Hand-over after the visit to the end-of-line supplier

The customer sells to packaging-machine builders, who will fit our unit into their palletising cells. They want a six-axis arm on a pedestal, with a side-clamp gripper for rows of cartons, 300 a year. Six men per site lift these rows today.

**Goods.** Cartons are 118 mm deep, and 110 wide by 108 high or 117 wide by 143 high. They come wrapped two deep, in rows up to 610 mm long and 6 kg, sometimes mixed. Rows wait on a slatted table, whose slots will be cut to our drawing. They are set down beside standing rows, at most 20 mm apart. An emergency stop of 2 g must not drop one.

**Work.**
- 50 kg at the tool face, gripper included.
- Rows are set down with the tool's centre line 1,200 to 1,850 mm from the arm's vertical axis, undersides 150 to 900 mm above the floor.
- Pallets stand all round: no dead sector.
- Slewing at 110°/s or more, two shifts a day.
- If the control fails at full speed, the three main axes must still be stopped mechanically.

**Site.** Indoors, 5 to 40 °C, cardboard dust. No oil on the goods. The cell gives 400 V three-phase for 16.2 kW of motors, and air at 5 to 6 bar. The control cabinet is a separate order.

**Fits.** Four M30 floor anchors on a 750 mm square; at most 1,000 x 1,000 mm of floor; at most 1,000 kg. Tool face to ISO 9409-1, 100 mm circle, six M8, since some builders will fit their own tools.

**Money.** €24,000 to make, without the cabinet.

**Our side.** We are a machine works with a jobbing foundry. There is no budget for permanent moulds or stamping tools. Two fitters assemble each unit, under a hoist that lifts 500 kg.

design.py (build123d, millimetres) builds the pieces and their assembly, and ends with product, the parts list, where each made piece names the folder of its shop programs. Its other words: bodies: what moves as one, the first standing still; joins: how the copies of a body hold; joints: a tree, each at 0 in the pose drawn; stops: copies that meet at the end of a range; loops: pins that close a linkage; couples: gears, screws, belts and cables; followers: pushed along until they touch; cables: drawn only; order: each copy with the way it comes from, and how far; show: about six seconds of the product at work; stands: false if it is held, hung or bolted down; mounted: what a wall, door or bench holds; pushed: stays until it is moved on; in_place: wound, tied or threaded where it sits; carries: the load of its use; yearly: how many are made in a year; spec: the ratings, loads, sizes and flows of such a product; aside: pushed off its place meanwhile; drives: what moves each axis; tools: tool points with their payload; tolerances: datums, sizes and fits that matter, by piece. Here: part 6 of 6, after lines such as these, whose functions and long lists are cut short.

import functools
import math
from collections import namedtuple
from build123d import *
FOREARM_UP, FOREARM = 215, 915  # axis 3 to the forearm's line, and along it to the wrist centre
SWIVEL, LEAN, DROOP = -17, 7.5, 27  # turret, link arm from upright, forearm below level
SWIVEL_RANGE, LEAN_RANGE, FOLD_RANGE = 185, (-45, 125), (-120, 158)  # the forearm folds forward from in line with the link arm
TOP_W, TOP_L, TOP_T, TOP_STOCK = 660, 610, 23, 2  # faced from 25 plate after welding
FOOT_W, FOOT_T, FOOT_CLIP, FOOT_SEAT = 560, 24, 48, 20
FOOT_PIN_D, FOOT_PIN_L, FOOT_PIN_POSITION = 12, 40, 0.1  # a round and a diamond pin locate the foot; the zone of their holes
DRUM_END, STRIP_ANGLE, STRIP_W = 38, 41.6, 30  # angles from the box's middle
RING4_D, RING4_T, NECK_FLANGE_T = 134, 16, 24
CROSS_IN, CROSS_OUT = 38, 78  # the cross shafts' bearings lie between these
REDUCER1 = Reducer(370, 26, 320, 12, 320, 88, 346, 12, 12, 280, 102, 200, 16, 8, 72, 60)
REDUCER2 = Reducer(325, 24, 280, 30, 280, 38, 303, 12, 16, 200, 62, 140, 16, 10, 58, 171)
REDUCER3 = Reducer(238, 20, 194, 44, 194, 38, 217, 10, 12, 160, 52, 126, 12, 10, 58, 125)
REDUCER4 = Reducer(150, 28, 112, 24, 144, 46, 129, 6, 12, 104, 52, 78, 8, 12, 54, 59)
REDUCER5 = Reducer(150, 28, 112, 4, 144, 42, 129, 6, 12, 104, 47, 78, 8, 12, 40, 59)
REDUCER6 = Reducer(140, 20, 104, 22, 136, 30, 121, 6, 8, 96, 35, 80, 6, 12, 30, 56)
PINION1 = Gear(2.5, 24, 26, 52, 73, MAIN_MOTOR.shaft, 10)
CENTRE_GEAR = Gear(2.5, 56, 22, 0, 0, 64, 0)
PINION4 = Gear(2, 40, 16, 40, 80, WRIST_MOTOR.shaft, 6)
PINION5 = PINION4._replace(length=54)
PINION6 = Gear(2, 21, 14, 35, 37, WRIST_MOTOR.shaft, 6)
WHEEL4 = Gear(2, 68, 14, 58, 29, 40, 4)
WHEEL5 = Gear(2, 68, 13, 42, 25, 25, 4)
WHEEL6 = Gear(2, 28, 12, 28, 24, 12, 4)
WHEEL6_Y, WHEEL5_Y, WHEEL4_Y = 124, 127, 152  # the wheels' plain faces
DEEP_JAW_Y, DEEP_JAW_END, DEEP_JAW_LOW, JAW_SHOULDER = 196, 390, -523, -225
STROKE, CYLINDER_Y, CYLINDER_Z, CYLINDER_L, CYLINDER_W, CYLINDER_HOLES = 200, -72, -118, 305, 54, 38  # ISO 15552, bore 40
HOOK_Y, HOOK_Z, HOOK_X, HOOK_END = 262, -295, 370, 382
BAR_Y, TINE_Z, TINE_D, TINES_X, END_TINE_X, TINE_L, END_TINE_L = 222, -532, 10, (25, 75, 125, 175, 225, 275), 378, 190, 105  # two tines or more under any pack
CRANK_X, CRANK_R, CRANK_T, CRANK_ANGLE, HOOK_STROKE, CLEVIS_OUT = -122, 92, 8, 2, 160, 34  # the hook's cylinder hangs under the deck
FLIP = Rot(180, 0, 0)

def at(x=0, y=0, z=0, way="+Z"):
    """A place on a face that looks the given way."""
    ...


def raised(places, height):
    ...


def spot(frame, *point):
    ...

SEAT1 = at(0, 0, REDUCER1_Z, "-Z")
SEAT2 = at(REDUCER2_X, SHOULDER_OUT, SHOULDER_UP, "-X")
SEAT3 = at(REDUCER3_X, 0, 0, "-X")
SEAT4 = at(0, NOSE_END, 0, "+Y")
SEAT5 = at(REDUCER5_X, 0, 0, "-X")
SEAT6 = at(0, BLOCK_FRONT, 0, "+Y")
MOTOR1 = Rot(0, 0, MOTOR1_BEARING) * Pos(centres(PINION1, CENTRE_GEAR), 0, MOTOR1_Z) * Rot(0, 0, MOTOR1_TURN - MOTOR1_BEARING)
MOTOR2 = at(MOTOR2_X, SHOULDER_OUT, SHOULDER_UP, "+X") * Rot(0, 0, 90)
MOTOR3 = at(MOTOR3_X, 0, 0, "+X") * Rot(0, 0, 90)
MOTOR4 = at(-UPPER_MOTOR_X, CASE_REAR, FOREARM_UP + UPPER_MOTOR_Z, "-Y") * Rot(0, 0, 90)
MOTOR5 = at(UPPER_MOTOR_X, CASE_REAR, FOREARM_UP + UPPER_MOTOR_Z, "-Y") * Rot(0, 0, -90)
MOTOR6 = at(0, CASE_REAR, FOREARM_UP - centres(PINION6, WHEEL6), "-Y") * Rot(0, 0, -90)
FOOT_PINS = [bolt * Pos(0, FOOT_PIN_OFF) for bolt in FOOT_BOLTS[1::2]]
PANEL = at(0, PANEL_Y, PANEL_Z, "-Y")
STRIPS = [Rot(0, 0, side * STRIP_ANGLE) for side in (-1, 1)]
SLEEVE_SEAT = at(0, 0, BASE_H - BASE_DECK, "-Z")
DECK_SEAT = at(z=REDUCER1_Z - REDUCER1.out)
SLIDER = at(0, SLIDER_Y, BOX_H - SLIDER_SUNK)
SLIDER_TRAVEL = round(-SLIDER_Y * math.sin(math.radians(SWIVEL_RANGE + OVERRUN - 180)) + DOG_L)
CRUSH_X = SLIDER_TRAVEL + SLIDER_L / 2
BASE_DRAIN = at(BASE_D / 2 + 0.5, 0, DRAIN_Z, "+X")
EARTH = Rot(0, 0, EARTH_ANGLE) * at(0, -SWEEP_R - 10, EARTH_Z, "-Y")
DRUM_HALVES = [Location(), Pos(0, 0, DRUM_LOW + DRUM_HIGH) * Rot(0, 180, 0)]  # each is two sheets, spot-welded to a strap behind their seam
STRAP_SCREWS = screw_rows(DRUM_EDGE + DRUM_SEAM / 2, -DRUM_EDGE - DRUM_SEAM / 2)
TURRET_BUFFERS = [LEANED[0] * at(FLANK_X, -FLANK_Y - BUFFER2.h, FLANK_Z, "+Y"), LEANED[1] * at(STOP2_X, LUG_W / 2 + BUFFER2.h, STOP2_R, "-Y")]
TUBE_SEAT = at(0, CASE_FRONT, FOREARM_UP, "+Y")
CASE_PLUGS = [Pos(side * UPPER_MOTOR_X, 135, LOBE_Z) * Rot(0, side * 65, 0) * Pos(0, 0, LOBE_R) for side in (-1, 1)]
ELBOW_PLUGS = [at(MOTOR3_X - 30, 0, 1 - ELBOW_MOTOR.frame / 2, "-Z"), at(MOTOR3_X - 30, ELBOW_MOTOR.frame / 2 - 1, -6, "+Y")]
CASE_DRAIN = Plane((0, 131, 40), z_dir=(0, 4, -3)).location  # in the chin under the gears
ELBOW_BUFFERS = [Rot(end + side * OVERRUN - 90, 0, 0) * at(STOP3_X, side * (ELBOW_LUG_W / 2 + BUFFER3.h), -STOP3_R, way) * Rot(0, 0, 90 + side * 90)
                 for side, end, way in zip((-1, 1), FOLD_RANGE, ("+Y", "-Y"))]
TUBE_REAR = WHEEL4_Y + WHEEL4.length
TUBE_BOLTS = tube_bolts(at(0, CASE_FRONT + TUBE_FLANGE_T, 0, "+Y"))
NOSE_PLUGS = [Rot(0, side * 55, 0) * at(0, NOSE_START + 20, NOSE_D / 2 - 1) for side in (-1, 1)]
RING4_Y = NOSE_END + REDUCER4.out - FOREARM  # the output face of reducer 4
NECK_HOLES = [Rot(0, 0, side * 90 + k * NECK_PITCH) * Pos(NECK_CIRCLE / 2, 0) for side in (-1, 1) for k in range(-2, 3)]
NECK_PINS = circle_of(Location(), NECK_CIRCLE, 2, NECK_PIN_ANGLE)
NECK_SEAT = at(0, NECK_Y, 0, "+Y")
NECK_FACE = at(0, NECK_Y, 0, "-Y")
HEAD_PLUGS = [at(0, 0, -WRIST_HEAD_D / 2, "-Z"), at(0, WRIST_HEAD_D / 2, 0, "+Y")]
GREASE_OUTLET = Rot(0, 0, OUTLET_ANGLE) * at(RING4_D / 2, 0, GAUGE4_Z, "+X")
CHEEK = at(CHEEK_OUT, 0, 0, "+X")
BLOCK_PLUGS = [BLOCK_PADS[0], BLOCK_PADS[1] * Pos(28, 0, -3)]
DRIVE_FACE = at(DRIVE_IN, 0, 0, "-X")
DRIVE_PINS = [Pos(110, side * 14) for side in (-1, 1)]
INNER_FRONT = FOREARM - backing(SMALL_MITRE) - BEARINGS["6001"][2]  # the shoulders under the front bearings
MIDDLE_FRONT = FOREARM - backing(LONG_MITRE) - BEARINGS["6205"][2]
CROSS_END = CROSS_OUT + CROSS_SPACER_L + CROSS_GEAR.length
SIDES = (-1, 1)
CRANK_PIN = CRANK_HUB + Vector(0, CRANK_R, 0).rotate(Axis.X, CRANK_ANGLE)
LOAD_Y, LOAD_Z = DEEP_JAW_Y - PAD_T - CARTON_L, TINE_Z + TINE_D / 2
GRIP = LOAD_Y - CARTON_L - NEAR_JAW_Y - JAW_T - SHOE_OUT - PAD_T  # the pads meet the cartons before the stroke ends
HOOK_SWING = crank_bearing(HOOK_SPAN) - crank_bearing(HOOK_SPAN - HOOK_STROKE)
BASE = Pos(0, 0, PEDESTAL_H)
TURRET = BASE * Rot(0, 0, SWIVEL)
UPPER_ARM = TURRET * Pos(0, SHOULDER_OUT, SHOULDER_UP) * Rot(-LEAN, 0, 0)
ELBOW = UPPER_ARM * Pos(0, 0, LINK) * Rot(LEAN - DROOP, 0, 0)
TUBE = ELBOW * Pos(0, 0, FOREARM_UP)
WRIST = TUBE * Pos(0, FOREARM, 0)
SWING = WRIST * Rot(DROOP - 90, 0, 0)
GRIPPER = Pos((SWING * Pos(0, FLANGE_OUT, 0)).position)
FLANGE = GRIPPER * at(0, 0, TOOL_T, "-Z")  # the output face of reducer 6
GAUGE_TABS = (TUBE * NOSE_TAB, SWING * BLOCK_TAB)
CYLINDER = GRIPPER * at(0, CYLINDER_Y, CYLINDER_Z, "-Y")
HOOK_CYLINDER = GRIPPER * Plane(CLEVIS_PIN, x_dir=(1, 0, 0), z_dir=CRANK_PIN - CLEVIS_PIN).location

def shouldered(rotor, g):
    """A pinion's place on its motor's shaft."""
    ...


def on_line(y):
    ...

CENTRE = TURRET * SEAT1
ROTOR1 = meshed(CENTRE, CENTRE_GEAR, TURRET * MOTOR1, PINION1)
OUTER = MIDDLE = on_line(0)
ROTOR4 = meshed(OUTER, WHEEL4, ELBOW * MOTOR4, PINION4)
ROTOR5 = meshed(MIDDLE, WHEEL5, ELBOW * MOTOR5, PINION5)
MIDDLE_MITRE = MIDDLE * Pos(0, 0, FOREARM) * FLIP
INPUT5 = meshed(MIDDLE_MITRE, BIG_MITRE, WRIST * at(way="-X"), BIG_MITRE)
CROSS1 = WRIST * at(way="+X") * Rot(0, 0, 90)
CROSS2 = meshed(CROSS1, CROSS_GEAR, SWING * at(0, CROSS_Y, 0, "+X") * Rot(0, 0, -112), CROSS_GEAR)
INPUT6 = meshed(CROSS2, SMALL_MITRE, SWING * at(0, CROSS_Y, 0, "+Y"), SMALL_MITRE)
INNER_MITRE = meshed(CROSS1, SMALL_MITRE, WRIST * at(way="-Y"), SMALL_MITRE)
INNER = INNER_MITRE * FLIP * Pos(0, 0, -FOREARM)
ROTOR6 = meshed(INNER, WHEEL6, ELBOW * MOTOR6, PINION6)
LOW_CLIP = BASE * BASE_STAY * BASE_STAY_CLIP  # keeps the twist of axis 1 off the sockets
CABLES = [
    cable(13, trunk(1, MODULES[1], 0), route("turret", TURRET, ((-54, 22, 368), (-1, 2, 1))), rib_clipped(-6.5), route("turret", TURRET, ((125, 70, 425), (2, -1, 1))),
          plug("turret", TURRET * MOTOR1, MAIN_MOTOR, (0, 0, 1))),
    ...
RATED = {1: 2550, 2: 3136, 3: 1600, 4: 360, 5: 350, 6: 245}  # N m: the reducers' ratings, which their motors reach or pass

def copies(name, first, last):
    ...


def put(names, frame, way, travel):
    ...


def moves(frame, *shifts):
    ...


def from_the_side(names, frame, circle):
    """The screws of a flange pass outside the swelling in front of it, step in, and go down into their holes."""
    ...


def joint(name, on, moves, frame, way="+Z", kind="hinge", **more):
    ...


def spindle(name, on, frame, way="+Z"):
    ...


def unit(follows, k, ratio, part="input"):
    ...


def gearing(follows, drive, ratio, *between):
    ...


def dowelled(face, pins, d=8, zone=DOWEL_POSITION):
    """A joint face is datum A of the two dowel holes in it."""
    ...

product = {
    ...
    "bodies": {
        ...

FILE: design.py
        "arm": ["Elbow housing-1", "Reducer 3 case-1", "Spigot ring 194-1", *copies("Screw M10x40", 1, 12), "Main motor ring-3", "Elbow motor case-1",
            "Elbow motor stator-1", "Elbow motor brake-1", "Elbow motor encoder-1", *copies("Screw M12x35", 9, 12), "Earth lug-8", "Earth screw-5", "Harness stay-1",
            *copies("Screw M6x16", 3, 4), "Harness clip-2", "Screw M6x8-2", "Forearm ring-1", "Forearm-1", "Bearing 6808 outer ring-1", "Reducer 4 case-1", "Spigot ring 112-1",
            *copies("Screw M6x55", 1, 12), *copies("Screw M10x35", 1, 11), *copies("Wrist motor ring", 1, 3), *copies("Wrist motor case", 1, 3), *copies("Wrist motor stator", 1, 3),
            *copies("Wrist motor brake", 1, 3), *copies("Wrist motor encoder", 1, 3), *copies("Screw M8x25", 1, 12), *copies("Grease plug", 5, 10), *copies("Hose bracket", 1, 2),
            *copies("Screw M5x20", 1, 4), *copies("Elbow buffer", 1, 2), "Grease plug-17", *copies("Outer seal", 1, 2), "Gauge tab-1", *copies("Button screw M5x16", 13, 14)],
        "rotor 3": ["Reducer 3 input-1", "Elbow motor rotor-1"],
        "outer shaft": ["Bearing 6808 inner ring-1", "Outer shaft-1", "Key-1", "Short key-1", "Reducer 4 input-1", "Gear 4-1", "Set screw-2", "Bearing 6905 outer ring-1", "Middle seal-1"],
        "wrist": ["Reducer 4 output-1", "Wrist ring-1", "Output ring 4-1", *copies("Screw M8x20", 1, 12), "Wrist seal-1", "Neck spacer-1", "Bearing 6205 outer ring-1", "Snap ring-1",
            "Wrist body-1", "Neck ring-1", *copies("Grease plug", 11, 12), *copies("Bearing 6001 outer ring", 1, 2), "Circlip-1", "Reducer 5 case-1", "Spigot ring 112-2",
            *copies("Screw M6x50", 1, 12), "Bearing 6808 inner ring-2", *copies("Neck screw", 1, 10), *copies("Dowel 8x24", 3, 4), "Wear sleeve-1", "Neck shim-1", "Grease plug-19"],
        "middle shaft": ["Middle shaft-1", "Bearing 6905 inner ring-1", *copies("Key", 2, 3), "Gear 5-1", *copies("Set screw", 3, 4), "Bearing 6205 inner ring-1",
            "Long mitre gear-1", "Bearing 6801 outer ring-1", "Bearing 6001 outer ring-5", "Steady bush-1", "Inner seal-1", "Large shim-1"],
        "inner shaft": ["Inner shaft-1", "Bearing 6801 inner ring-1", "Bearing 6001 inner ring-5", *copies("Key", 4, 5), "Small mitre gear-1", *copies("Set screw", 5, 6), "Gear 6-1",
            "Short spacer ring-1", "Small shim-1"],
        "rotor 4": ["Wrist motor rotor-1", "Pinion 4-1", "Set screw-7"],
        "rotor 5": ["Wrist motor rotor-2", "Pinion 5-1", "Set screw-8"],
        "rotor 6": ["Wrist motor rotor-3", "Pinion 6-1", "Set screw-9"],
        "cross shaft 1": ["Cross shaft-1", *copies("Bearing 6001 inner ring", 1, 2), *copies("Key", 6, 7), "Small mitre gear-2", "Set screw-10", "Set screw-14", "Cross gear-1",
            *copies("Spacer ring", 1, 2), "Small shim-2"],
        "swing": ["Reducer 5 output-1", "Swing housing-1", "Trunnion seal-1", *copies("Grease plug", 13, 16), *copies("Bearing 6001 outer ring", 3, 4), "Circlip-2",
            "Reducer 6 case-1", "Spigot ring 104-1", *copies("Screw M6x35", 1, 8), "Bearing 6808 outer ring-2", *copies("Dowel 8x24", 1, 2), "Drive cheek-1",
            *copies("Screw M8x30", 1, 4), *copies("Cheek screw", 1, 12), "Wrist cap-1", "Button screw M8x16-1", "Cover ring-1", "Gear cover-1", *copies("Screw M4x30", 1, 6),
            "Clip post-1", "Hose ring-1", "Screw M6x40-1", "Gauge tab-2", *copies("Button screw M5x16", 15, 16)],
        "input 5": ["Reducer 5 input-1", "Large mitre gear-1", "Set screw-11", "Key-10", "Large shim-2"],
        "cross shaft 2": ["Small mitre gear-3", "Cross shaft-2", *copies("Bearing 6001 inner ring", 3, 4), *copies("Key", 8, 9), "Set screw-12", "Set screw-15", "Cross gear-2",
            *copies("Spacer ring", 3, 4), "Small shim-3"],
        "hand": ["Reducer 6 output-1", "Tool flange-1", *copies("Screw M6x20", 1, 12), "Dowel 8x20-1", "Centring plug-1", "Adapter plate-1", *copies("Screw M8x25", 13, 22), "Deck-1",
            *copies("Beam", 1, 2), *copies("Deck nut", 1, 20), *copies("Rail nut", 1, 20), *copies("Post nut", 1, 2), "Cross plate-1", "Rear plate-1",
            *copies("Button screw M6x18", 1, 24), "End plate-1", "Clevis foot-1", *copies("Screw M6x12", 1, 2), "Air inlet-2", "Signal socket-2",
            *copies("Panel nut", 3, 5), "Valve terminal-1", *copies("Screw M5x30", 1, 4), *copies("Guide rail", 1, 2), *copies("Screw M5x18", 1, 20), "Clamp cylinder-1",
            *copies("Cylinder hanger", 1, 2), *copies("Screw M6x25", 1, 8), *copies("Post", 1, 2), *copies("Screw M6x70", 1, 4), *copies("Knee", 1, 2),
            *copies("Screw M10x40", 13, 16), *copies("Hook bracket", 1, 2), *copies("Hook bush", 1, 2), "Deep jaw-1", *copies("Button screw M5x16", 9, 12),
            *copies("Jaw pad", 4, 6), "Carton sensor-1", "Lead clip-1", "Screw M6x8-3", *copies("Button screw M8x20", 1, 6), "Foot pin-1", "Foot pin clip-1", *copies("Spacer", 1, 4), *copies("Screw M12x60", 1, 4),
            *copies("Nut M12", 1, 4), "Hose bracket-3", *copies("Screw M5x20", 5, 6)],
        "input 6": ["Reducer 6 input-1", "Small mitre gear-4", "Set screw-13", "Key-11", "Small shim-4"],
        "jaw": [*copies("Guide block", 1, 2), "Clamp rod-1", "Rod lug-1", "Rod nut-1", "Back nut-1", *copies("Rod washer", 1, 2), *copies("Riser", 1, 2), "Carriage plate-1", *copies("Gusset", 1, 4),
            *copies("Button screw M6x20", 1, 12), *copies("Shallow jaw", 1, 2), *copies("Button screw M6x16", 1, 8), *copies("Jaw shoe", 1, 3), *copies("Button screw M6x10", 1, 6),
            *copies("Jaw pad", 1, 3), "Height sensor-1", *copies("Screw M5x45", 1, 10)],
        "hook": ["Hook shaft-1", *copies("Tube plug", 1, 2), "Hook crank-1", *copies("Hook arm", 1, 2), "Tine bar-1", *copies("Tine", 1, 12), *copies("End tine", 1, 2)],
        "hook cylinder": ["Hook cylinder-1"],
        "hook rod": ["Hook rod-1", "Rod fork-1", "Fork pin-1", "Fork pin clip-1"],
        "cartons": [*copies("Twin pack", 1, 2), "Six pack-1"],
    },
    # Cap screws are class 12.9 in iron and steel. At the tool face, and in or on aluminium, they are 10.9, tightened to 10 N m (M6), 25 (M8) and 49 (M10).
    # Screws and set screws go in with threadlocker, the plugs with sealant. The gear rooms of axis 1, the elbow's gear case and the wrist
    # run in an oil bath (ISO VG 150); reducers 2 to 4 are greased.
    # The earth screws go in dry on bared faces, locked by toothed washers that are not drawn
    "joins": [  # the welds are MIG fillets
        ["Column-1", "Floor plate-1", "weld"],
        ["Top plate-1", "Column-1", "weld"],
        *[[f"{sheet} cover-{k}", f"Seam strap-{k}", "weld"] for sheet in ("Drum", "Side") for k in (1, 2)],  # spot welds
        *[[copy, "Base-1", "glue"] for copy in copies("Crush tube", 1, 2)],
        *[[copy, "Cable sleeve-1", "press"] for copy in copies("Sleeve bush", 1, 2)],
        ["Panel gasket-1", "Connector panel-1", "glue"],
        ["Hatch gasket-1", "Connector panel-1", "glue"],
        ["Dowel 12x40-1", "Top plate-1", "press"],
        ["Diamond pin-1", "Top plate-1", "press"],
        ["Sleeve seal-1", "Turret-1", "press"],
        *[[copy, "Cell hatch-1", "press"] for copy in copies("Standoff", 1, 4)],
        *[[copy, "Connector panel-1", "press"] for copy in copies("Clinch nut", 1, 12)],
        ["Grommet-1", "Link lid-1", "snap"],
        ["Grommet-2", "Link lid-2", "snap"],
        ["Bearing 6808 outer ring-1", "Forearm-1", "press"],
        ["Bearing 6808 inner ring-1", "Outer shaft-1", "press"],
        ["Key-1", "Outer shaft-1", "press"],
        ["Short key-1", "Outer shaft-1", "press"],
        ["Wrist seal-1", "Wrist ring-1", "press"],
        ["Bearing 6905 inner ring-1", "Middle shaft-1", "press"],
        ["Key-2", "Middle shaft-1", "press"],
        ["Bearing 6205 inner ring-1", "Middle shaft-1", "press"],
        ["Snap ring-1", "Bearing 6205 outer ring-1", "snap"],
        ["Key-3", "Middle shaft-1", "press"],
        ["Bearing 6801 inner ring-1", "Inner shaft-1", "press"],
        ["Bearing 6801 outer ring-1", "Middle shaft-1", "press"],
        ["Key-4", "Inner shaft-1", "press"],
        ["Key-5", "Inner shaft-1", "press"],
        ["Bearing 6001 inner ring-5", "Inner shaft-1", "press"],
        ["Bearing 6001 outer ring-5", "Long mitre gear-1", "glue"],  # retaining compound, as round the steady bush
        ["Steady bush-1", "Middle shaft-1", "glue"],
        *[[copy, "Forearm-1", "press"] for copy in copies("Outer seal", 1, 2)],
        ["Middle seal-1", "Outer shaft-1", "press"],
        ["Inner seal-1", "Middle shaft-1", "press"],
        ["Short spacer ring-1", "Inner shaft-1", "glue"],  # the compound also keeps oil from passing under this seal track
        ["Key-10", "Reducer 5 input-1", "press"],
        ["Key-11", "Reducer 6 input-1", "press"],
        ["Wear sleeve-1", "Wrist body-1", "press"],
        *[[copy, "Wrist ring-1", "press"] for copy in copies("Dowel 8x24", 3, 4)],
        ["Bearing 6001 inner ring-1", "Cross shaft-1", "press"],
        ["Bearing 6001 inner ring-2", "Cross shaft-1", "press"],
        ["Key-6", "Cross shaft-1", "press"],
        ["Key-7", "Cross shaft-1", "press"],
        ["Circlip-1", "Wrist body-1", "snap"],
        ["Trunnion seal-1", "Swing housing-1", "press"],
        ["Bearing 6001 inner ring-3", "Cross shaft-2", "press"],
        ["Bearing 6001 inner ring-4", "Cross shaft-2", "press"],
        ["Key-8", "Cross shaft-2", "press"],
        ["Key-9", "Cross shaft-2", "press"],
        ["Circlip-2", "Swing housing-1", "snap"],
        ["Bearing 6808 inner ring-2", "Wrist body-1", "press"],
        ["Bearing 6808 outer ring-2", "Swing housing-1", "press"],
        ["Dowel 8x24-1", "Swing housing-1", "press"],
        ["Dowel 8x24-2", "Swing housing-1", "press"],
        ["Dowel 8x20-1", "Tool flange-1", "press"],
        ["Jaw pad-1", "Jaw shoe-1", "glue"],
        ["Jaw pad-2", "Jaw shoe-2", "glue"],
        ["Jaw pad-3", "Jaw shoe-3", "glue"],
        ["Hook crank-1", "Hook shaft-1", "weld"],
        ["Hook arm-1", "Hook shaft-1", "weld"],
        ["Hook arm-2", "Hook shaft-1", "weld"],
        ["Hook arm-1", "Tine bar-1", "weld"],
        ["Hook arm-2", "Tine bar-1", "weld"],
        *[[copy, "Tine bar-1", "weld"] for copy in [*copies("Tine", 1, 12), *copies("End tine", 1, 2)]],
        ["Hook bush-1", "Hook bracket-1", "press"],
        ["Hook bush-2", "Hook bracket-2", "press"],
        *[[copy, "Hook shaft-1", "press"] for copy in copies("Tube plug", 1, 2)],
        *[[copy, "Deep jaw-1", "glue"] for copy in copies("Jaw pad", 4, 6)],
        ["Foot pin clip-1", "Foot pin-1", "snap"],
        ["Fork pin clip-1", "Fork pin-1", "snap"],
    ],
    "joints": [  # the controller limits the six axes; beyond that, axis 1 meets crush tubes and axes 2 and 3 buffers
        joint("axis 1", "base", "turret", TURRET, range=[-SWIVEL_RANGE - SWIVEL, SWIVEL_RANGE - SWIVEL]),
        joint("axis 2", "turret", "link arm", UPPER_ARM, "+X", range=[LEAN - end for end in LEAN_RANGE[::-1]]),
        joint("axis 3", "link arm", "arm", ELBOW, "+X", range=[90 + DROOP - LEAN - end for end in FOLD_RANGE[::-1]]),
        joint("axis 4", "arm", "wrist", WRIST, "+Y", range=[-350, 350]),
        joint("axis 5", "wrist", "swing", WRIST, "+X", range=[90 - DROOP - 119, 90 - DROOP + 119]),
        joint("axis 6", "swing", "hand", GRIPPER, range=[-350 + SWIVEL, 350 + SWIVEL]),
        spindle("centre gear", "turret", CENTRE, "-Z"),
        spindle("rotor 1", "turret", ROTOR1),
        spindle("rotor 2", "turret", TURRET * MOTOR2),
        spindle("rotor 3", "arm", ELBOW * MOTOR3),
        spindle("rotor 4", "arm", ROTOR4, "-Z"),
        spindle("rotor 5", "arm", ROTOR5, "-Z"),
        spindle("rotor 6", "arm", ROTOR6, "-Z"),
        spindle("outer shaft", "arm", on_line(TUBE_REAR)),
        spindle("middle shaft", "wrist", on_line(MIDDLE_FRONT + 7)),
        spindle("inner shaft", "wrist", on_line(INNER_FRONT + 4)),
        spindle("input 5", "wrist", WRIST * SEAT5),
        spindle("cross shaft 1", "wrist", CROSS1 * Pos(0, 0, CROSS_IN)),
        spindle("cross shaft 2", "swing", CROSS2 * Pos(0, 0, CROSS_IN)),
        spindle("input 6", "swing", SWING * SEAT6),
        joint("stop slider", "base", "stop slider", BASE * SLIDER, "+X", "slide", range=[-SLIDER_TRAVEL, SLIDER_TRAVEL]),
        joint("clamp", "hand", "jaw", CYLINDER, "-Z", "slide", range=[0, STROKE]),
        joint("hook", "hand", "hook", GRIPPER * Pos(0, HOOK_Y, HOOK_Z), "+X", range=[0, HOOK_SWING]),
        joint("hook cylinder", "hand", "hook cylinder", HOOK_CYLINDER, "+X", range=[-10, 10]),
        joint("hook stroke", "hook cylinder", "hook rod", HOOK_CYLINDER, "-Z", "slide", range=[0, HOOK_STROKE]),
        joint("load", "hand", "cartons", GRIPPER * Pos(0, LOAD_Y, LOAD_Z), "-X", "slide", range=[0, 2 * DEEP_JAW_END], loose=True),
    ],
    "stops": [
        *[{"joint": "stop slider", "at": side * SLIDER_TRAVEL, "between": ["Stop slider-1", tube]} for side, tube in zip(SIDES, copies("Crush tube", 1, 2))],
        *[{"joint": "clamp", "at": end, "between": ["Clamp rod-1", "Clamp cylinder-1"]} for end in (0, STROKE)],
        *[{"joint": "hook stroke", "at": end, "between": ["Hook rod-1", "Hook cylinder-1"]} for end in (0, HOOK_STROKE)],
    ],
    "followers": [{"joint": "stop slider", "between": ["Stop slider-1", "Turret-1"], "pushed": True}],
    "loops": [{"between": ["hook rod", "hook"], "at": spot(GRIPPER, *CRANK_PIN), "axis": [1, 0, 0]}],
    # The wrist is a differential: motor 5 also turns with axis 4, and motor 6 with axes 4 and 5. Each couple names its own axis only
    "couples": [
        unit("centre gear", 1, REDUCER1.ratio, "centre gear"),
        gearing("rotor 1", "centre gear", -CENTRE_GEAR.teeth / PINION1.teeth, "Pinion 1-1", "Reducer 1 centre gear-1"),
        unit("rotor 2", 2, REDUCER2.ratio),
        unit("rotor 3", 3, -REDUCER3.ratio),
        unit("outer shaft", 4, -REDUCER4.ratio),
        gearing("rotor 4", "outer shaft", -WHEEL4.teeth / PINION4.teeth, "Pinion 4-1", "Gear 4-1"),
        unit("input 5", 5, REDUCER5.ratio),
        gearing("middle shaft", "input 5", 1, "Long mitre gear-1", "Large mitre gear-1"),
        gearing("rotor 5", "middle shaft", -WHEEL5.teeth / PINION5.teeth, "Pinion 5-1", "Gear 5-1"),
        unit("input 6", 6, REDUCER6.ratio),
        gearing("cross shaft 2", "input 6", -1, "Small mitre gear-3", "Small mitre gear-4"),
        gearing("cross shaft 1", "cross shaft 2", -1, "Cross gear-1", "Cross gear-2"),
        gearing("inner shaft", "cross shaft 1", 1, "Small mitre gear-1", "Small mitre gear-2"),
        gearing("rotor 6", "inner shaft", -WHEEL6.teeth / PINION6.teeth, "Pinion 6-1", "Gear 6-1"),
    ],
    "drives": [
        {"joint": "axis 1", "by": ["Main motor stator-1", "Main motor rotor-1"], "rated": RATED[1], "peak": 6370, "speed": 128, "brake": True},
        {"joint": "axis 2", "by": ["Main motor stator-2", "Main motor rotor-2"], "rated": RATED[2], "peak": 7840, "speed": 102, "brake": True},
        {"joint": "axis 3", "by": ["Elbow motor stator-1", "Elbow motor rotor-1"], "rated": RATED[3], "peak": 4000, "speed": 128, "brake": True},
        {"joint": "axis 4", "by": ["Wrist motor stator-1", "Wrist motor rotor-1"], "rated": RATED[4], "peak": 900, "speed": 260, "brake": True},
        {"joint": "axis 5", "by": ["Wrist motor stator-2", "Wrist motor rotor-2"], "rated": RATED[5], "peak": 875, "speed": 245, "brake": True, "with": "axis 4"},
        {"joint": "axis 6", "by": ["Wrist motor stator-3",
            "Wrist motor rotor-3"], "rated": RATED[6], "peak": 610, "speed": 322, "brake": True, "with": "axis 5"},  # and with axis 4
        {"joint": "clamp", "by": ["Clamp cylinder-1", "Clamp rod-1"], "rated": 530, "peak": 630, "speed": 300},
        {"joint": "hook stroke", "by": ["Hook cylinder-1", "Hook rod-1"], "rated": 980, "peak": 1178, "speed": 150},  # at 5 and 6 bar
    ],
    "tools": [{"on": "Tool flange-1", "at": spot(GRIPPER), "payload_kg": 50}],  # the gripper's 43 kg are part of it, which leaves 7 kg for goods
    "carries": [{"on": copies("Tine", 1, 2 * len(TINES_X)), "newtons": 200}],  # 7 kg of goods in an emergency stop at 2 g
    # The drives, the fuses of every rail, the brake relays and the stop circuit, which cuts the drives and drops the brakes, are in the
    # controller's cabinet. Rails from there: 400 V three-phase from six servo drives; 24 V 6 A for the brakes; 5 V 1 A for the encoders;
    # 24 V 2 A for the gripper; air at 6 bar. The backup board's fused cell gives the encoders' turn counters 3.3 V 0.3 mA while the cabinet is off.
    # Motors 1 and 2: drives 1 and 2, 11 A, 28 A peak; motor 3: drive 3, 8 A, 20 A peak; cables 1 to 3 (4 x 1.5).
    # Motors 4 to 6: drives 4 to 6, 4 A, 10 A peak; cables 4 to 6 (4 x 0.75). The fourth core earths the motor. Each of these cables
    # also has five pairs: brake, thermal protector, encoder's 5 V and encoder's data, all to that motor's drive, and the encoder's battery
    # pair, to the backup board only. In the sockets each motor has a power module for its four cores and a signal module for the pairs
    # and their screen. All lines through axis 1 are rated for a twist of 360 degrees a metre, and lie free over 0.8 m from the base's clip
    # to the turret's. The hatch comes out by itself, on the spare turns of cables 21 and 22; those of 23 and 24 follow the panel.
    # Hoses 7 and 9 feed the valve terminal, and cables 8 and 10
    # (IO-Link) its two coils and its inputs. Hoses 11 to 14: the two cylinders. Cables 15 and 16: height and carton sensor. 17 to 20: the
    # cylinders' switches. 21 and 22: three battery pairs each, from the backup board. 23 and 24: from the sockets' earth contacts to the base's earth screw.
    # 25 to 27: from an earth contact on to the earth screws of turret, link arm and elbow housing. 28: to the panel's earth screw.
    "cables": CABLES,
    "order": [
        {"put": ["Floor plate-1"]},
        put(["Column-1"], BASE, "+Z", 60),
        put(["Top plate-1"], BASE, "+Z", 60),
        put(["Dowel 12x40-1", "Diamond pin-1"], BASE, "+Z", 60),
        {"group": "axis 1", "steps": [
            {"put": ["Turret-1"]},
            put(["Sleeve seal-1"], BASE, "-Z", 80),
            {"group": "sealed reducer 1", "steps": [
                {"put": ["Reducer 1 case-1", "Reducer 1 output-1", "Reducer 1 centre gear-1"]},
                {"put": ["Spigot ring 320-1"], "in_place": "opened"},
            ]},
            put(["@sealed reducer 1"], BASE, "-Z", 80),
            put(copies("Screw M12x45", 1, 12), TURRET * SEAT1, "+Z", 100),
            {"group": "foot", "steps": [
                {"put": ["Base-1"]},
                put(["Output ring 1-1"], BASE * DECK_SEAT, "+Z", 160),
                put(["Grease plug-18"], BASE_DRAIN, "+Z", 30),
                *[{"put": [copy], "path": moves(BASE, (0, 0, 1), (-side * CRUSH_X, 0, 0), (0, 0, 60))} for side, copy in zip(SIDES, copies("Crush tube", 1, 2))],
                put(["Stop slider-1"], BASE, "+Z", 60),
            ]},
            put(["@foot"], BASE, "-Z", 200),
            put(copies("Screw M16x45", 1, 8), BASE, "-Z", 170),
            put(["Sleeve ring-1"], BASE * SLEEVE_SEAT, "+Z", 140),
            {"group": "sleeve", "steps": [
                {"put": ["Cable sleeve-1"]},
                put(["Sleeve bush-1"], BASE, "-Z", 30),
                put(["Sleeve bush-2"], BASE, "+Z", 30),
            ]},
            put(["@sleeve"], BASE, "-Z", 320),
            put(copies("Screw M5x12", 1, 4), BASE, "-Z", 140),
        ]},
        put(["@axis 1"], BASE, "+Z", 100),
        {"group": "left drum half", "steps": [
            {"put": ["Seam strap-1"]},
            put(["Drum cover-1", "Side cover-1"], DRUM_HALVES[0], "-X", 30),
        ]},
        put(["@left drum half"], DRUM_HALVES[0] * Rot(0, 0, 90 - DRUM_END / 2), "+Y", 260),
        put(["Cover strip-1"], STRIPS[0], "-Y", 30),
        put(copies("Button screw M5x12", 1, 4), STRIPS[0], "-Y", 30),
        {"put": ["Cover strap-1"], "path": [[0, -4, 0], [300, 0, 0]]},
        put(copies("Button screw M5x8", 1, 4), STRAP_SCREWS[0], "+Z", 30),
        {"group": "right drum half", "steps": [
            {"put": ["Seam strap-2"]},
            put(["Drum cover-2", "Side cover-2"], DRUM_HALVES[1], "-X", 30),
        ]},
        put(["@right drum half"], DRUM_HALVES[1] * Rot(0, 0, 90 - DRUM_END / 2), "+Y", 260),
        put(["Cover strip-2"], STRIPS[1], "-Y", 30),
        put(copies("Button screw M5x12", 5, 8), STRIPS[1], "-Y", 30),
        put(copies("Button screw M5x8", 5, 8), STRAP_SCREWS[4], "+Z", 30),
        put(copies("Screw M20x40", 1, 4), BASE, "+Z", 300),
        put(["Earth lug-1"], EARTH, "+Z", 130),
        put(["Earth lug-2"], EARTH, "+Z", 130),
        put(["Earth screw-1"], EARTH, "+Z", 130),
        {"group": "panel", "steps": [
            {"put": ["Connector panel-1"]},
            put(copies("Clinch nut", 1, 12), BASE * PANEL, "-Z", 60),
            put([*copies("Motor socket", 1, 2), "Air inlet-1", "Signal socket-1"], BASE * PANEL, "+Z", 60),
            put(copies("Screw M4x8", 1, 8), BASE * PANEL, "+Z", 60),
            put(copies("Panel nut", 1, 2), BASE * PANEL, "-Z", 60),
            put(["Earth screw-2"], BASE * PANEL, "+Z", 60),
            put(["Earth lug-3"], BASE * PANEL, "-Z", 60),
            put(["Nut M6-1"], BASE * PANEL, "-Z", 60),
            put(["Base stay-1"], BASE * PANEL, "-Z", 60),
            put(copies("Screw M6x16", 1, 2), BASE * PANEL, "+Z", 60),
            put(copies("Nut M6", 2, 3), BASE * PANEL, "-Z", 60),
            put(["Base clip-1"], LOW_CLIP, "+Z", 30),
            put(["Screw M6x8-1"], LOW_CLIP, "+Z", 30),
            put(["Hatch gasket-1"], BASE * PANEL, "+Z", 60),
            put(["Panel gasket-1"], BASE * PANEL, "-Z", 60),
        ]},
        {"put": ["@panel"], "path": moves(BASE, (0, -100, 0), (0, 0, 8), (0, -160, 0))},
        put(copies("Button screw M5x16", 1, 8), BASE * PANEL, "+Z", 130),
        {"group": "hatch", "steps": [
            {"put": ["Cell hatch-1"]},
            put(copies("Standoff", 1, 4), BASE * PANEL, "+Z", 60),
            put(["Backup board-1"], BASE * PANEL, "-Z", 60),
            put(copies("Screw M3x6", 1, 4), BASE * PANEL, "-Z", 60),
        ]},
        put(["@hatch"], BASE * PANEL, "+Z", 130),
        put(copies("Screw M4x8", 9, 12), BASE * PANEL, "+Z", 130),
        put(copies("Grease plug", 1, 2), BASE, "+Z", 30),
        put(copies("Grease plug", 3, 4), TURRET, "+X", 70),
        put(["Harness clip-1"], BASE, "+Z", 60),
        put(["Screw M6x10-1"], BASE, "+Z", 60),
        put(["Rib clip-1"], TURRET, "-Y", 40),
        put(["Screw M6x10-2"], TURRET, "-Y", 40),
        *[put([copy], TURRET * p, "+Z", 30) for copy, p in zip(copies("Shoulder buffer", 1, 2), TURRET_BUFFERS)],
        put(["Earth lug-4"], BASE, "+Z", 30),
        put(["Earth lug-5"], BASE, "+Z", 30),
        put(["Earth screw-3"], BASE, "+Z", 30),
        put(["Main motor ring-1"], TURRET * MOTOR1, "+Z", 30),
        {"group": "drive 1", "steps": [
            {"put": ["Main motor case-1", "Main motor stator-1", "Main motor brake-1", "Main motor encoder-1", "Main motor rotor-1"]},
            put(["Pinion 1-1"], ROTOR1, "-Z", 80),
            put(["Set screw-1"], shouldered(ROTOR1, PINION1), "+Y", 20),
        ]},
        put(["@drive 1"], BASE, "+Z", 100),
        put(copies("Screw M12x35", 1, 4), TURRET * MOTOR1, "+Z", 340),
        {"group": "sealed reducer 2", "steps": [
            {"put": ["Reducer 2 case-1", "Reducer 2 output-1", "Reducer 2 input-1"]},
            {"put": ["Spigot ring 280-1"], "in_place": "opened"},
        ]},
        put(["@sealed reducer 2"], TURRET, "-X", 120),
        put(copies("Screw M12x45", 13, 28), TURRET * SEAT2, "+Z", 100),
        put(["Main motor ring-2"], TURRET * MOTOR2, "+Z", 70),
        put(["Main motor case-2", "Main motor stator-2", "Main motor brake-2", "Main motor encoder-2", "Main motor rotor-2"], TURRET, "+X", 150),
        put(copies("Screw M12x35", 5, 8), TURRET * MOTOR2, "+Z", 340),
        put(["Link arm-1"], TURRET, "-X", 100),
        put(copies("Screw M16x55", 1, 10), TURRET, "-X", 190),
        put(["Earth lug-6"], TURRET, "-X", 130),
        put(["Earth lug-7"], TURRET, "-X", 130),
        put(["Earth screw-4"], TURRET, "-X", 130),

        {"group": "elbow", "steps": [
            {"put": ["Elbow housing-1"]},
            *[put([copy], ELBOW * p, "+Z", 30) for copy, p in zip(copies("Elbow buffer", 1, 2), ELBOW_BUFFERS)],
            put(["Grease plug-17"], ELBOW * CASE_DRAIN, "+Z", 30),
            {"group": "sealed reducer 3", "steps": [
                {"put": ["Reducer 3 case-1", "Reducer 3 output-1", "Reducer 3 input-1"]},
                {"put": ["Spigot ring 194-1"], "in_place": "opened"},
            ]},
            put(["@sealed reducer 3"], ELBOW, "-X", 150),
            put(copies("Screw M10x40", 1, 12), ELBOW * SEAT3, "+Z", 100),
        ]},
        put(["@elbow"], TURRET, "+X", 60),
        put(copies("Screw M12x40", 1, 10), TURRET, "-X", 120),
        put(["Main motor ring-3"], ELBOW * MOTOR3, "+Z", 30),
        put(["Elbow motor case-1", "Elbow motor stator-1", "Elbow motor brake-1", "Elbow motor encoder-1", "Elbow motor rotor-1"], ELBOW, "+X", 240),
        put(copies("Screw M12x35", 9, 12), ELBOW * MOTOR3, "+Z", 340),
        put(["Earth lug-8"], ELBOW, "-X", 220),
        put(["Earth screw-5"], ELBOW, "-X", 220),
        put(["Harness stay-1"], ELBOW, "+Y", 60),
        put(copies("Screw M6x16", 3, 4), ELBOW, "-X", 220),
        put(["Harness clip-2"], ELBOW, "+Y", 60),
        put(["Screw M6x8-2"], ELBOW, "+Y", 60),
        put(["Clip post-2", "Short post-1"], TURRET, "-X", 130),
        put(copies("Harness clip", 3, 4), TURRET, "-X", 130),
        put(["Screw M6x40-2", "Screw M6x25-9"], TURRET, "-X", 130),
        put(copies("Link lid", 1, 2), TURRET, "-X", 60),
        put(copies("Button screw M5x12", 9, 16), TURRET, "-X", 60),
        put(copies("Grommet", 1, 2), TURRET, "-X", 60),
        put(["Forearm ring-1"], ELBOW * TUBE_SEAT, "+Z", 30),
        {"group": "forearm", "steps": [
            {"put": ["Forearm-1"]},
            put(["Outer seal-1"], TUBE, "-Y", 60),
            put(["Bearing 6808 inner ring-1", "Bearing 6808 outer ring-1"], TUBE, "-Y", 60),
            put(["Outer shaft-1"], TUBE, "+Y", 520),
            put(["Outer seal-2"], TUBE, "+Y", 90),
            {"put": ["Key-1"], "path": moves(OUTER, (10, 0, 0), (0, 0, 40))},
            {"group": "sealed reducer 4", "steps": [
                {"put": ["Reducer 4 case-1", "Reducer 4 output-1", "Reducer 4 input-1"]},
                {"put": ["Spigot ring 112-1"], "in_place": "opened"},
            ]},
            put(["@sealed reducer 4"], TUBE, "+Y", 60),
            put(copies("Screw M6x55", 1, 12), TUBE * SEAT4, "+Z", 100),
            put(["Short key-1"], OUTER, "+X", 10),
            put(["Gear 4-1"], TUBE, "-Y", 80),
            put(["Set screw-2"], OUTER * Pos(0, 0, WHEEL4_Y), "+Y", 20),
            {"group": "wrist ring", "steps": [
                {"put": ["Wrist ring-1"]},
                put(copies("Dowel 8x24", 3, 4), TUBE, "+Y", 30),
                put(["Output ring 4-1"], on_line(FOREARM + RING4_Y) * FLIP, "+Z", 30),
                put(["Grease plug-19"], on_line(FOREARM + RING4_Y) * GREASE_OUTLET, "+Z", 30),
            ]},
            put(["@wrist ring"], TUBE, "+Y", 60),
            put(copies("Screw M8x20", 1, 12), TUBE, "+Y", 60),
            {"group": "middle shaft", "steps": [
                {"put": ["Middle shaft-1"]},
                put(["Steady bush-1"], TUBE, "+Y", 420),  # on a mandrel with a stop collar
            ]},
            put(["@middle shaft"], TUBE, "+Y", 620),
            put(["Wrist seal-1"], TUBE, "+Y", 180),  # both seals go on back first, clear of the keyseats, and up their cones
            put(["Middle seal-1"], TUBE, "-Y", 60),
            put(["Bearing 6905 inner ring-1", "Bearing 6905 outer ring-1"], TUBE, "-Y", 60),
            put(["Key-2"], MIDDLE, "+X", 10),
            put(["Gear 5-1"], TUBE, "-Y", 80),
            put(["Set screw-3"], MIDDLE * Pos(0, 0, WHEEL5_Y), "+Y", 20),
            put(["Neck shim-1"], TUBE, "+Y", 200),
            put(["Neck spacer-1"], TUBE, "+Y", 200),
            put(["Bearing 6205 inner ring-1", "Bearing 6205 outer ring-1"], TUBE, "+Y", 60),
            put(["Snap ring-1"], TUBE, "+Y", 60),
            put(["Large shim-1"], TUBE, "+Y", 60),
            put(["Key-3"], MIDDLE, "+X", 10),
            put(["Long mitre gear-1"], TUBE, "+Y", 80),
            put(["Set screw-4"], MIDDLE_MITRE, "+Y", 20),
            {"group": "inner shaft", "steps": [
                {"put": ["Inner shaft-1"]},
                put(["Bearing 6001 inner ring-5", "Bearing 6001 outer ring-5"], TUBE, "+Y", 60),
                put(["Small shim-1"], TUBE, "+Y", 60),
                put(["Key-4"], INNER, "+X", 10),
                put(["Small mitre gear-1"], TUBE, "+Y", 80),
                put(["Set screw-5"], INNER_MITRE, "+Y", 20),
            ]},
            put(["@inner shaft"], TUBE, "+Y", 820),
            put(["Bearing 6801 inner ring-1", "Bearing 6801 outer ring-1"], TUBE, "-Y", 60),
            put(["Short spacer ring-1"], TUBE, "-Y", 60),
            put(["Inner seal-1"], TUBE, "-Y", 60),
            put(["Key-5"], INNER, "+X", 10),
            put(["Gear 6-1"], TUBE, "-Y", 80),
            put(["Set screw-6"], INNER * Pos(0, 0, WHEEL6_Y) * FLIP, "+Y", 20),
        ]},
        put(["@forearm"], TUBE, "+Y", 120),
        *from_the_side(copies("Screw M10x35", 1, 11), TUBE, TUBE_BOLTS),
        put(["Wrist motor ring-1"], ELBOW * MOTOR4, "+Z", 30),
        {"group": "drive 4", "steps": [
            {"put": ["Wrist motor case-1", "Wrist motor stator-1", "Wrist motor brake-1", "Wrist motor encoder-1", "Wrist motor rotor-1"]},
            put(["Pinion 4-1"], ROTOR4, "-Z", 80),
            put(["Set screw-7"], shouldered(ROTOR4, PINION4), "+Y", 20),
        ]},
        put(["@drive 4"], TUBE, "-Y", 110),
        put(copies("Screw M8x25", 1, 4), ELBOW * MOTOR4, "+Z", 340),
        put(["Wrist motor ring-2"], ELBOW * MOTOR5, "+Z", 30),
        {"group": "drive 5", "steps": [
            {"put": ["Wrist motor case-2", "Wrist motor stator-2", "Wrist motor brake-2", "Wrist motor encoder-2", "Wrist motor rotor-2"]},
            put(["Pinion 5-1"], ROTOR5, "-Z", 80),
            put(["Set screw-8"], shouldered(ROTOR5, PINION5), "+Y", 20),
        ]},
        put(["@drive 5"], TUBE, "-Y", 110),
        put(copies("Screw M8x25", 5, 8), ELBOW * MOTOR5, "+Z", 340),
        put(["Wrist motor ring-3"], ELBOW * MOTOR6, "+Z", 30),
        {"group": "drive 6", "steps": [
            {"put": ["Wrist motor case-3", "Wrist motor stator-3", "Wrist motor brake-3", "Wrist motor encoder-3", "Wrist motor rotor-3"]},
            put(["Pinion 6-1"], ROTOR6, "-Z", 80),
            put(["Set screw-9"], shouldered(ROTOR6, PINION6), "+Y", 20),
        ]},
        put(["@drive 6"], TUBE, "-Y", 110),
        put(copies("Screw M8x25", 9, 12), ELBOW * MOTOR6, "+Z", 340),
        put(["Grease plug-5"], ELBOW * CASE_PLUGS[0], "+Z", 30),
        put(["Grease plug-6"], TUBE * NOSE_PLUGS[0], "+Z", 30),
        put(["Grease plug-7"], ELBOW * ELBOW_PLUGS[0], "+Z", 30),
        put(["Grease plug-8"], ELBOW * CASE_PLUGS[1], "+Z", 30),
        put(["Grease plug-9"], TUBE * NOSE_PLUGS[1], "+Z", 30),
        put(["Grease plug-10"], ELBOW * ELBOW_PLUGS[1], "+Z", 30),
        {"group": "wrist", "steps": [
            {"put": ["Wrist body-1"]},
            put(["Wear sleeve-1"], WRIST, "+X", 60),
            put(["Neck ring-1"], WRIST * NECK_FACE, "+Z", 30),
            put(["Grease plug-11"], WRIST * HEAD_PLUGS[0], "+Z", 30),
            put(["Grease plug-12"], WRIST * HEAD_PLUGS[1], "+Z", 30),
            {"group": "cross shaft 1", "steps": [
                {"put": ["Cross shaft-1"]},
                put(["Bearing 6001 inner ring-1", "Bearing 6001 outer ring-1"], CROSS1, "-Z", 60),
                put(["Bearing 6001 inner ring-2", "Bearing 6001 outer ring-2"], CROSS1, "+Z", 60),
                put(["Spacer ring-1"], CROSS1, "-Z", 60),
                put(["Small shim-2"], CROSS1, "-Z", 60),
                put(["Spacer ring-2"], CROSS1, "+Z", 60),
                put(["Key-6"], CROSS1, "+X", 10),
                put(["Key-7"], CROSS1, "+X", 10),
            ]},
            put(["@cross shaft 1"], CROSS1, "+Z", 90),
            put(["Circlip-1"], CROSS1, "+Z", 60),
            put(["Small mitre gear-2"], WRIST, "-X", 100),
            put(["Set screw-10"], CROSS1, "+Y", 20),
        ]},
        put(["@wrist"], TUBE, "+Y", 220),  # the small mitre gears find their mesh in sight, through the seat of reducer 5
        *from_the_side(copies("Neck screw", 1, 10), WRIST * NECK_SEAT, NECK_HOLES),
        {"group": "reducer 5", "steps": [
            {"group": "sealed reducer 5", "steps": [
                {"put": ["Reducer 5 case-1", "Reducer 5 output-1", "Reducer 5 input-1"]},
                {"put": ["Spigot ring 112-2"], "in_place": "opened"},
            ]},
            {"put": ["@sealed reducer 5"]},
            put(["Large shim-2"], WRIST, "+X", 60),
            put(["Key-10"], INPUT5, "+X", 10),
            put(["Large mitre gear-1"], WRIST, "+X", 80),
            put(["Set screw-11"], INPUT5, "+Y", 20),
        ]},
        put(["@reducer 5"], WRIST, "-X", 60),
        put(copies("Screw M6x50", 1, 12), WRIST * SEAT5, "+Z", 100),
        {"group": "swing housing", "steps": [
            {"put": ["Swing housing-1"]},
            put(["Trunnion seal-1"], WRIST, "+X", 60),
            put(["Grease plug-13"], SWING * BLOCK_PLUGS[0], "+Z", 30),
            put(["Grease plug-14"], SWING * BLOCK_PLUGS[1], "+Z", 30),
            put(["Small mitre gear-3"], SWING, "+Y", 90),
            {"group": "cross shaft 2", "steps": [
                {"put": ["Cross shaft-2"]},
                put(["Bearing 6001 inner ring-3", "Bearing 6001 outer ring-3"], CROSS2, "-Z", 60),
                put(["Bearing 6001 inner ring-4", "Bearing 6001 outer ring-4"], CROSS2, "+Z", 60),
                put(["Spacer ring-3"], CROSS2, "-Z", 60),
                put(["Small shim-3"], CROSS2, "-Z", 60),
                put(["Spacer ring-4"], CROSS2, "+Z", 60),
                put(["Key-8"], CROSS2, "+X", 10),
                put(["Key-9"], CROSS2, "+X", 10),
            ]},
            put(["@cross shaft 2"], CROSS2, "+Z", 90),
            put(["Circlip-2"], CROSS2, "+Z", 60),
            put(["Set screw-12"], CROSS2, "+Y", 20),
            {"group": "reducer 6", "steps": [
                {"group": "sealed reducer 6", "steps": [
                    {"put": ["Reducer 6 case-1", "Reducer 6 output-1", "Reducer 6 input-1"]},
                    {"put": ["Spigot ring 104-1"], "in_place": "opened"},
                ]},
                {"put": ["@sealed reducer 6"]},
                put(["Small shim-4"], SWING, "-Y", 60),
                put(["Key-11"], INPUT6, "+X", 10),
                put(["Small mitre gear-4"], SWING, "-Y", 80),
                put(["Set screw-13"], INPUT6, "+Y", 20),
            ]},
            put(["@reducer 6"], SWING, "+Y", 60),
            put(copies("Screw M6x35", 1, 8), SWING * SEAT6, "+Z", 100),
        ]},
        put(["@swing housing"], WRIST, "+X", 200),
        put(["Bearing 6808 inner ring-2", "Bearing 6808 outer ring-2"], WRIST, "+X", 60),
        put(copies("Dowel 8x24", 1, 2), WRIST, "-X", 60),
        put(["Drive cheek-1"], WRIST, "-X", 60),
        put([*copies("Screw M8x30", 1, 4), *copies("Cheek screw", 1, 12)], WRIST, "-X", 60),
        put(["Wrist cap-1"], WRIST, "-X", 60),
        put(["Button screw M8x16-1"], WRIST, "-X", 60),
        put(["Cross gear-1"], WRIST, "+X", 80),
        put(["Set screw-14"], CROSS1 * Pos(0, 0, CROSS_END) * FLIP, "+Y", 20),
        put(["Cross gear-2"], WRIST, "+X", 80),
        put(["Set screw-15"], CROSS2 * Pos(0, 0, CROSS_END) * FLIP, "+Y", 20),
        put(["Cover ring-1"], SWING * CHEEK, "+Z", 30),
        put(["Gear cover-1"], WRIST, "+X", 60),
        put(copies("Screw M4x30", 1, 6), WRIST, "+X", 60),
        put(copies("Grease plug", 15, 16), WRIST, "+X", 60),
        put(["Tool flange-1"], FLANGE, "+Z", 60),
        put(copies("Screw M6x20", 1, 12), FLANGE, "+Z", 60),
        put(["Clip post-1"], WRIST, "-X", 60),
        put(["Hose ring-1"], WRIST, "-X", 60),
        put(["Screw M6x40-1"], WRIST, "-X", 60),
        put(["Gauge tab-1"], GAUGE_TABS[0], "+Z", 30),
        put(copies("Button screw M5x16", 13, 14), GAUGE_TABS[0], "+Z", 30),
        put(["Gauge tab-2"], GAUGE_TABS[1], "+Z", 30),
        put(copies("Button screw M5x16", 15, 16), GAUGE_TABS[1], "+Z", 30),
        put(copies("Hose bracket", 1, 2), TUBE, "+Z", 60),
        put(copies("Screw M5x20", 1, 4), TUBE, "+Z", 60),
        put(["Dowel 8x20-1"], GRIPPER, "-Z", 60),
        put(["Centring plug-1"], GRIPPER, "-Z", 60),
        put(["Adapter plate-1"], GRIPPER, "-Z", 60),
        put(copies("Screw M8x25", 13, 18), GRIPPER, "-Z", 60),
        {"group": "gripper", "steps": [
            {"put": ["Deck-1"]},
            put(copies("Beam", 1, 2), GRIPPER, "-Z", 60),
            put([*copies("Deck nut", 1, 20), *copies("Rail nut", 1, 20), *copies("Post nut", 1, 2)], GRIPPER, "+Y", 780),
            put(["Cross plate-1", "Rear plate-1"], GRIPPER, "+Z", 60),
            put(copies("Button screw M6x18", 1, 20), GRIPPER, "+Z", 60),
            put(["Clevis foot-1"], GRIPPER, "-Z", 80),
            put(copies("Screw M6x12", 1, 2), GRIPPER, "-Z", 80),
            put(["End plate-1"], GRIPPER, "+Y", 60),
            put(copies("Screw M8x25", 19, 22), GRIPPER, "+Y", 60),
            put(["Air inlet-2", "Signal socket-2"], GRIPPER, "+Z", 60),
            put(copies("Panel nut", 3, 4), GRIPPER, "-Z", 60),
            put(["Hose bracket-3"], GRIPPER, "+Z", 60),
            put(copies("Screw M5x20", 5, 6), GRIPPER, "+Z", 60),
            put(["Valve terminal-1"], GRIPPER, "-Z", 80),
            put(copies("Screw M5x30", 1, 4), GRIPPER, "-Z", 80),
            put(["Guide rail-1", "Guide block-1"], GRIPPER, "-Z", 60),
            put(["Guide rail-2", "Guide block-2"], GRIPPER, "-Z", 60),
            put(copies("Screw M5x18", 1, 18), GRIPPER, "-Z", 60),
            {**put(copies("Screw M5x18", 19, 20), GRIPPER, "-Z", 60), "aside": {copy: [0, STROKE, 0] for copy in copies("Guide block", 1, 2)}},
            {"group": "clamp cylinder", "steps": [
                {"put": ["Clamp cylinder-1", "Clamp rod-1"]},
                put(["Cylinder hanger-1"], GRIPPER, "-Y", 280),
                put(copies("Screw M6x25", 1, 4), GRIPPER, "-Y", 60),
                put(["Cylinder hanger-2"], GRIPPER, "+Y", 40),
                put(copies("Screw M6x25", 5, 8), GRIPPER, "+Y", 60),
            ]},
            put(["@clamp cylinder"], GRIPPER, "-Z", 120),
            put(copies("Button screw M6x18", 21, 24), GRIPPER, "+Z", 60),
            put(["Back nut-1"], GRIPPER, "-Y", 60),
            put(["Rod washer-1"], GRIPPER, "-Y", 60),
            put(["Rod lug-1"], GRIPPER, "-Y", 60),
            put(["Rod washer-2"], GRIPPER, "-Y", 60),
            put(["Rod nut-1"], GRIPPER, "-Y", 60),
            put(copies("Riser", 1, 2), GRIPPER, "-Z", 60),
            {"group": "moving jaw", "steps": [
                {"put": ["Carriage plate-1"]},
                put(copies("Gusset", 1, 4), GRIPPER, "-Z", 60),
                put(copies("Button screw M6x20", 1, 8), GRIPPER, "+Z", 60),
                put(copies("Shallow jaw", 1, 2), GRIPPER, "+Y", 60),
                put(copies("Button screw M6x16", 1, 8), GRIPPER, "+Y", 60),
                put(copies("Jaw shoe", 1, 3), GRIPPER, "+Y", 60),
                put(copies("Button screw M6x10", 1, 6), GRIPPER, "+Y", 60),
                put(copies("Jaw pad", 1, 3), GRIPPER, "+Y", 60),
                put(["Height sensor-1"], GRIPPER, "+Z", 60),
                put(copies("Screw M5x45", 1, 2), GRIPPER, "+Z", 60),
            ]},
            put(["@moving jaw"], GRIPPER, "-Z", 80),
            put(copies("Screw M5x45", 3, 10), GRIPPER, "-Z", 100),
            put(copies("Button screw M6x20", 9, 12), GRIPPER, "-Z", 60),
            put(copies("Post", 1, 2), GRIPPER, "-Z", 60),
            put(copies("Screw M6x70", 1, 4), GRIPPER, "-Z", 90),
            put(["Knee-1"], GRIPPER, "-X", 60),
            put(copies("Screw M10x40", 13, 14), GRIPPER, "-X", 60),
            put(["Knee-2"], GRIPPER, "+X", 60),
            put(copies("Screw M10x40", 15, 16), GRIPPER, "+X", 60),
            {"group": "fixed jaw", "steps": [
                {"group": "hook", "steps": [
                    {"put": ["Hook shaft-1"]},
                    put(["Hook crank-1"], GRIPPER, "-X", 300),
                    put(["Hook arm-1"], GRIPPER, "-X", 60),
                    put(["Hook arm-2"], GRIPPER, "+X", 60),
                    put(["Tine bar-1"], GRIPPER, "+X", 800),
                    put([*copies("Tine", 1, 12), *copies("End tine", 1, 2)], GRIPPER, "-Y", 60),
                ]},
                {"put": ["@hook"]},
                {"group": "left hook bracket", "steps": [
                    {"put": ["Hook bracket-1"]},
                    put(["Hook bush-1"], GRIPPER, "+X", 30),
                ]},
                put(["@left hook bracket"], GRIPPER, "-X", 40),
                {"group": "right hook bracket", "steps": [
                    {"put": ["Hook bracket-2"]},
                    put(["Hook bush-2"], GRIPPER, "-X", 30),
                ]},
                put(["@right hook bracket"], GRIPPER, "+X", 40),
                put(["Tube plug-1"], GRIPPER, "-X", 30),
                put(["Tube plug-2"], GRIPPER, "+X", 30),
                put(["Deep jaw-1"], GRIPPER, "-Y", 200),
                put(copies("Button screw M5x16", 9, 12), GRIPPER, "-Y", 60),
                put(copies("Jaw pad", 4, 6), GRIPPER, "-Y", 60),
                put(["Carton sensor-1"], GRIPPER, "-Y", 60),
                put(["Panel nut-5"], GRIPPER, "+Y", 60),
                put(["Lead clip-1"], GRIPPER, "+Y", 60),
                put(["Screw M6x8-3"], GRIPPER, "+Y", 60),
                {"group": "hook cylinder", "steps": [
                    {"put": ["Hook cylinder-1", "Hook rod-1"]},
                    put(["Rod fork-1"], HOOK_CYLINDER, "+Z", 60),
                ]},
                put(["@hook cylinder"], GRIPPER, "+Z", 160),
                put(["Fork pin-1"], GRIPPER, "-X", 40),
                put(["Fork pin clip-1"], GRIPPER, "-Y", 20),
            ]},
            put(["@fixed jaw"], GRIPPER, "-Z", 260),
            put(copies("Button screw M8x20", 1, 6), GRIPPER, "-Y", 60),
            {"put": ["Foot pin-1"], "path": moves(GRIPPER, (-50, 0, 0), (0, -40, 0), (0, 0, -500))},
            put(["Foot pin clip-1"], GRIPPER, "-Y", 20),
            put(copies("Spacer", 1, 4), GRIPPER, "+Z", 60),
        ]},
        put(["@gripper"], GRIPPER, "-Z", 60),
        put(copies("Screw M12x60", 1, 4), GRIPPER, "+Z", 70),
        {"put": ["Nut M12-1"], "path": moves(GRIPPER, (0, 0, -30), (55, 0, 0), (0, 0, -500))},  # past the hook's cylinder; a spanner holds it
        put(copies("Nut M12", 2, 4), GRIPPER, "-Z", 30),
        put([*copies("Twin pack", 1, 2), "Six pack-1"], GRIPPER, "-X", 780),
    ],
    "show": [
        {"move": {"clamp": GRIP}, "seconds": 0.6},
        {"move": {"axis 2": 10, "axis 3": 15, "axis 5": -25}, "seconds": 0.8},
        {"move": {"axis 1": -95, "axis 4": 20, "axis 6": 95}, "seconds": 1.3},
        {"move": {"axis 2": -25, "axis 4": 0, "axis 5": 10, "hook stroke": HOOK_STROKE}, "seconds": 1.2},  # above the pallet the tines swing out and up, clear of the rows that stand there
        {"move": {"axis 2": -40, "axis 5": 25}, "seconds": 0.6},  # shown faster than it runs: at the controller's limit of 250 mm/s these 350 mm take 1.4 s
        {"move": {"clamp": 0}, "seconds": 0.6},
        {"move": {"axis 1": 0, "axis 2": 0, "axis 3": 0, "axis 5": 0, "axis 6": 0, "hook stroke": 0}, "seconds": 1.5},
    ],
    "tolerances": {
        "Top plate": dowelled(at(z=TOP_T), raised(FOOT_PINS, -FOOT_SEAT), FOOT_PIN_D, FOOT_PIN_POSITION),
        "Base": dowelled(FLIP, [FLIP * p * FLIP for p in raised(FOOT_PINS, -FOOT_SEAT)], FOOT_PIN_D, FOOT_PIN_POSITION),
        "Wrist ring": dowelled(at(z=RING4_T), NECK_PINS),
        "Wrist body": dowelled(NECK_FACE, [FLIP * p * FLIP for p in NECK_PINS]),
        "Swing housing": dowelled(DRIVE_FACE, DRIVE_PINS),
        "Drive cheek": dowelled(FLIP, DRIVE_PINS),
    },
    "stands": False,
    "mounted": ["Floor plate-1"],
    "spec": {"grams": 869000, "volts": 400, "watts": 16200, "mates": [["Tool flange-1", "PCD 100"]]},  # estimated: arm 550 kg, pedestal 270 kg, gripper and cartons 49 kg
}
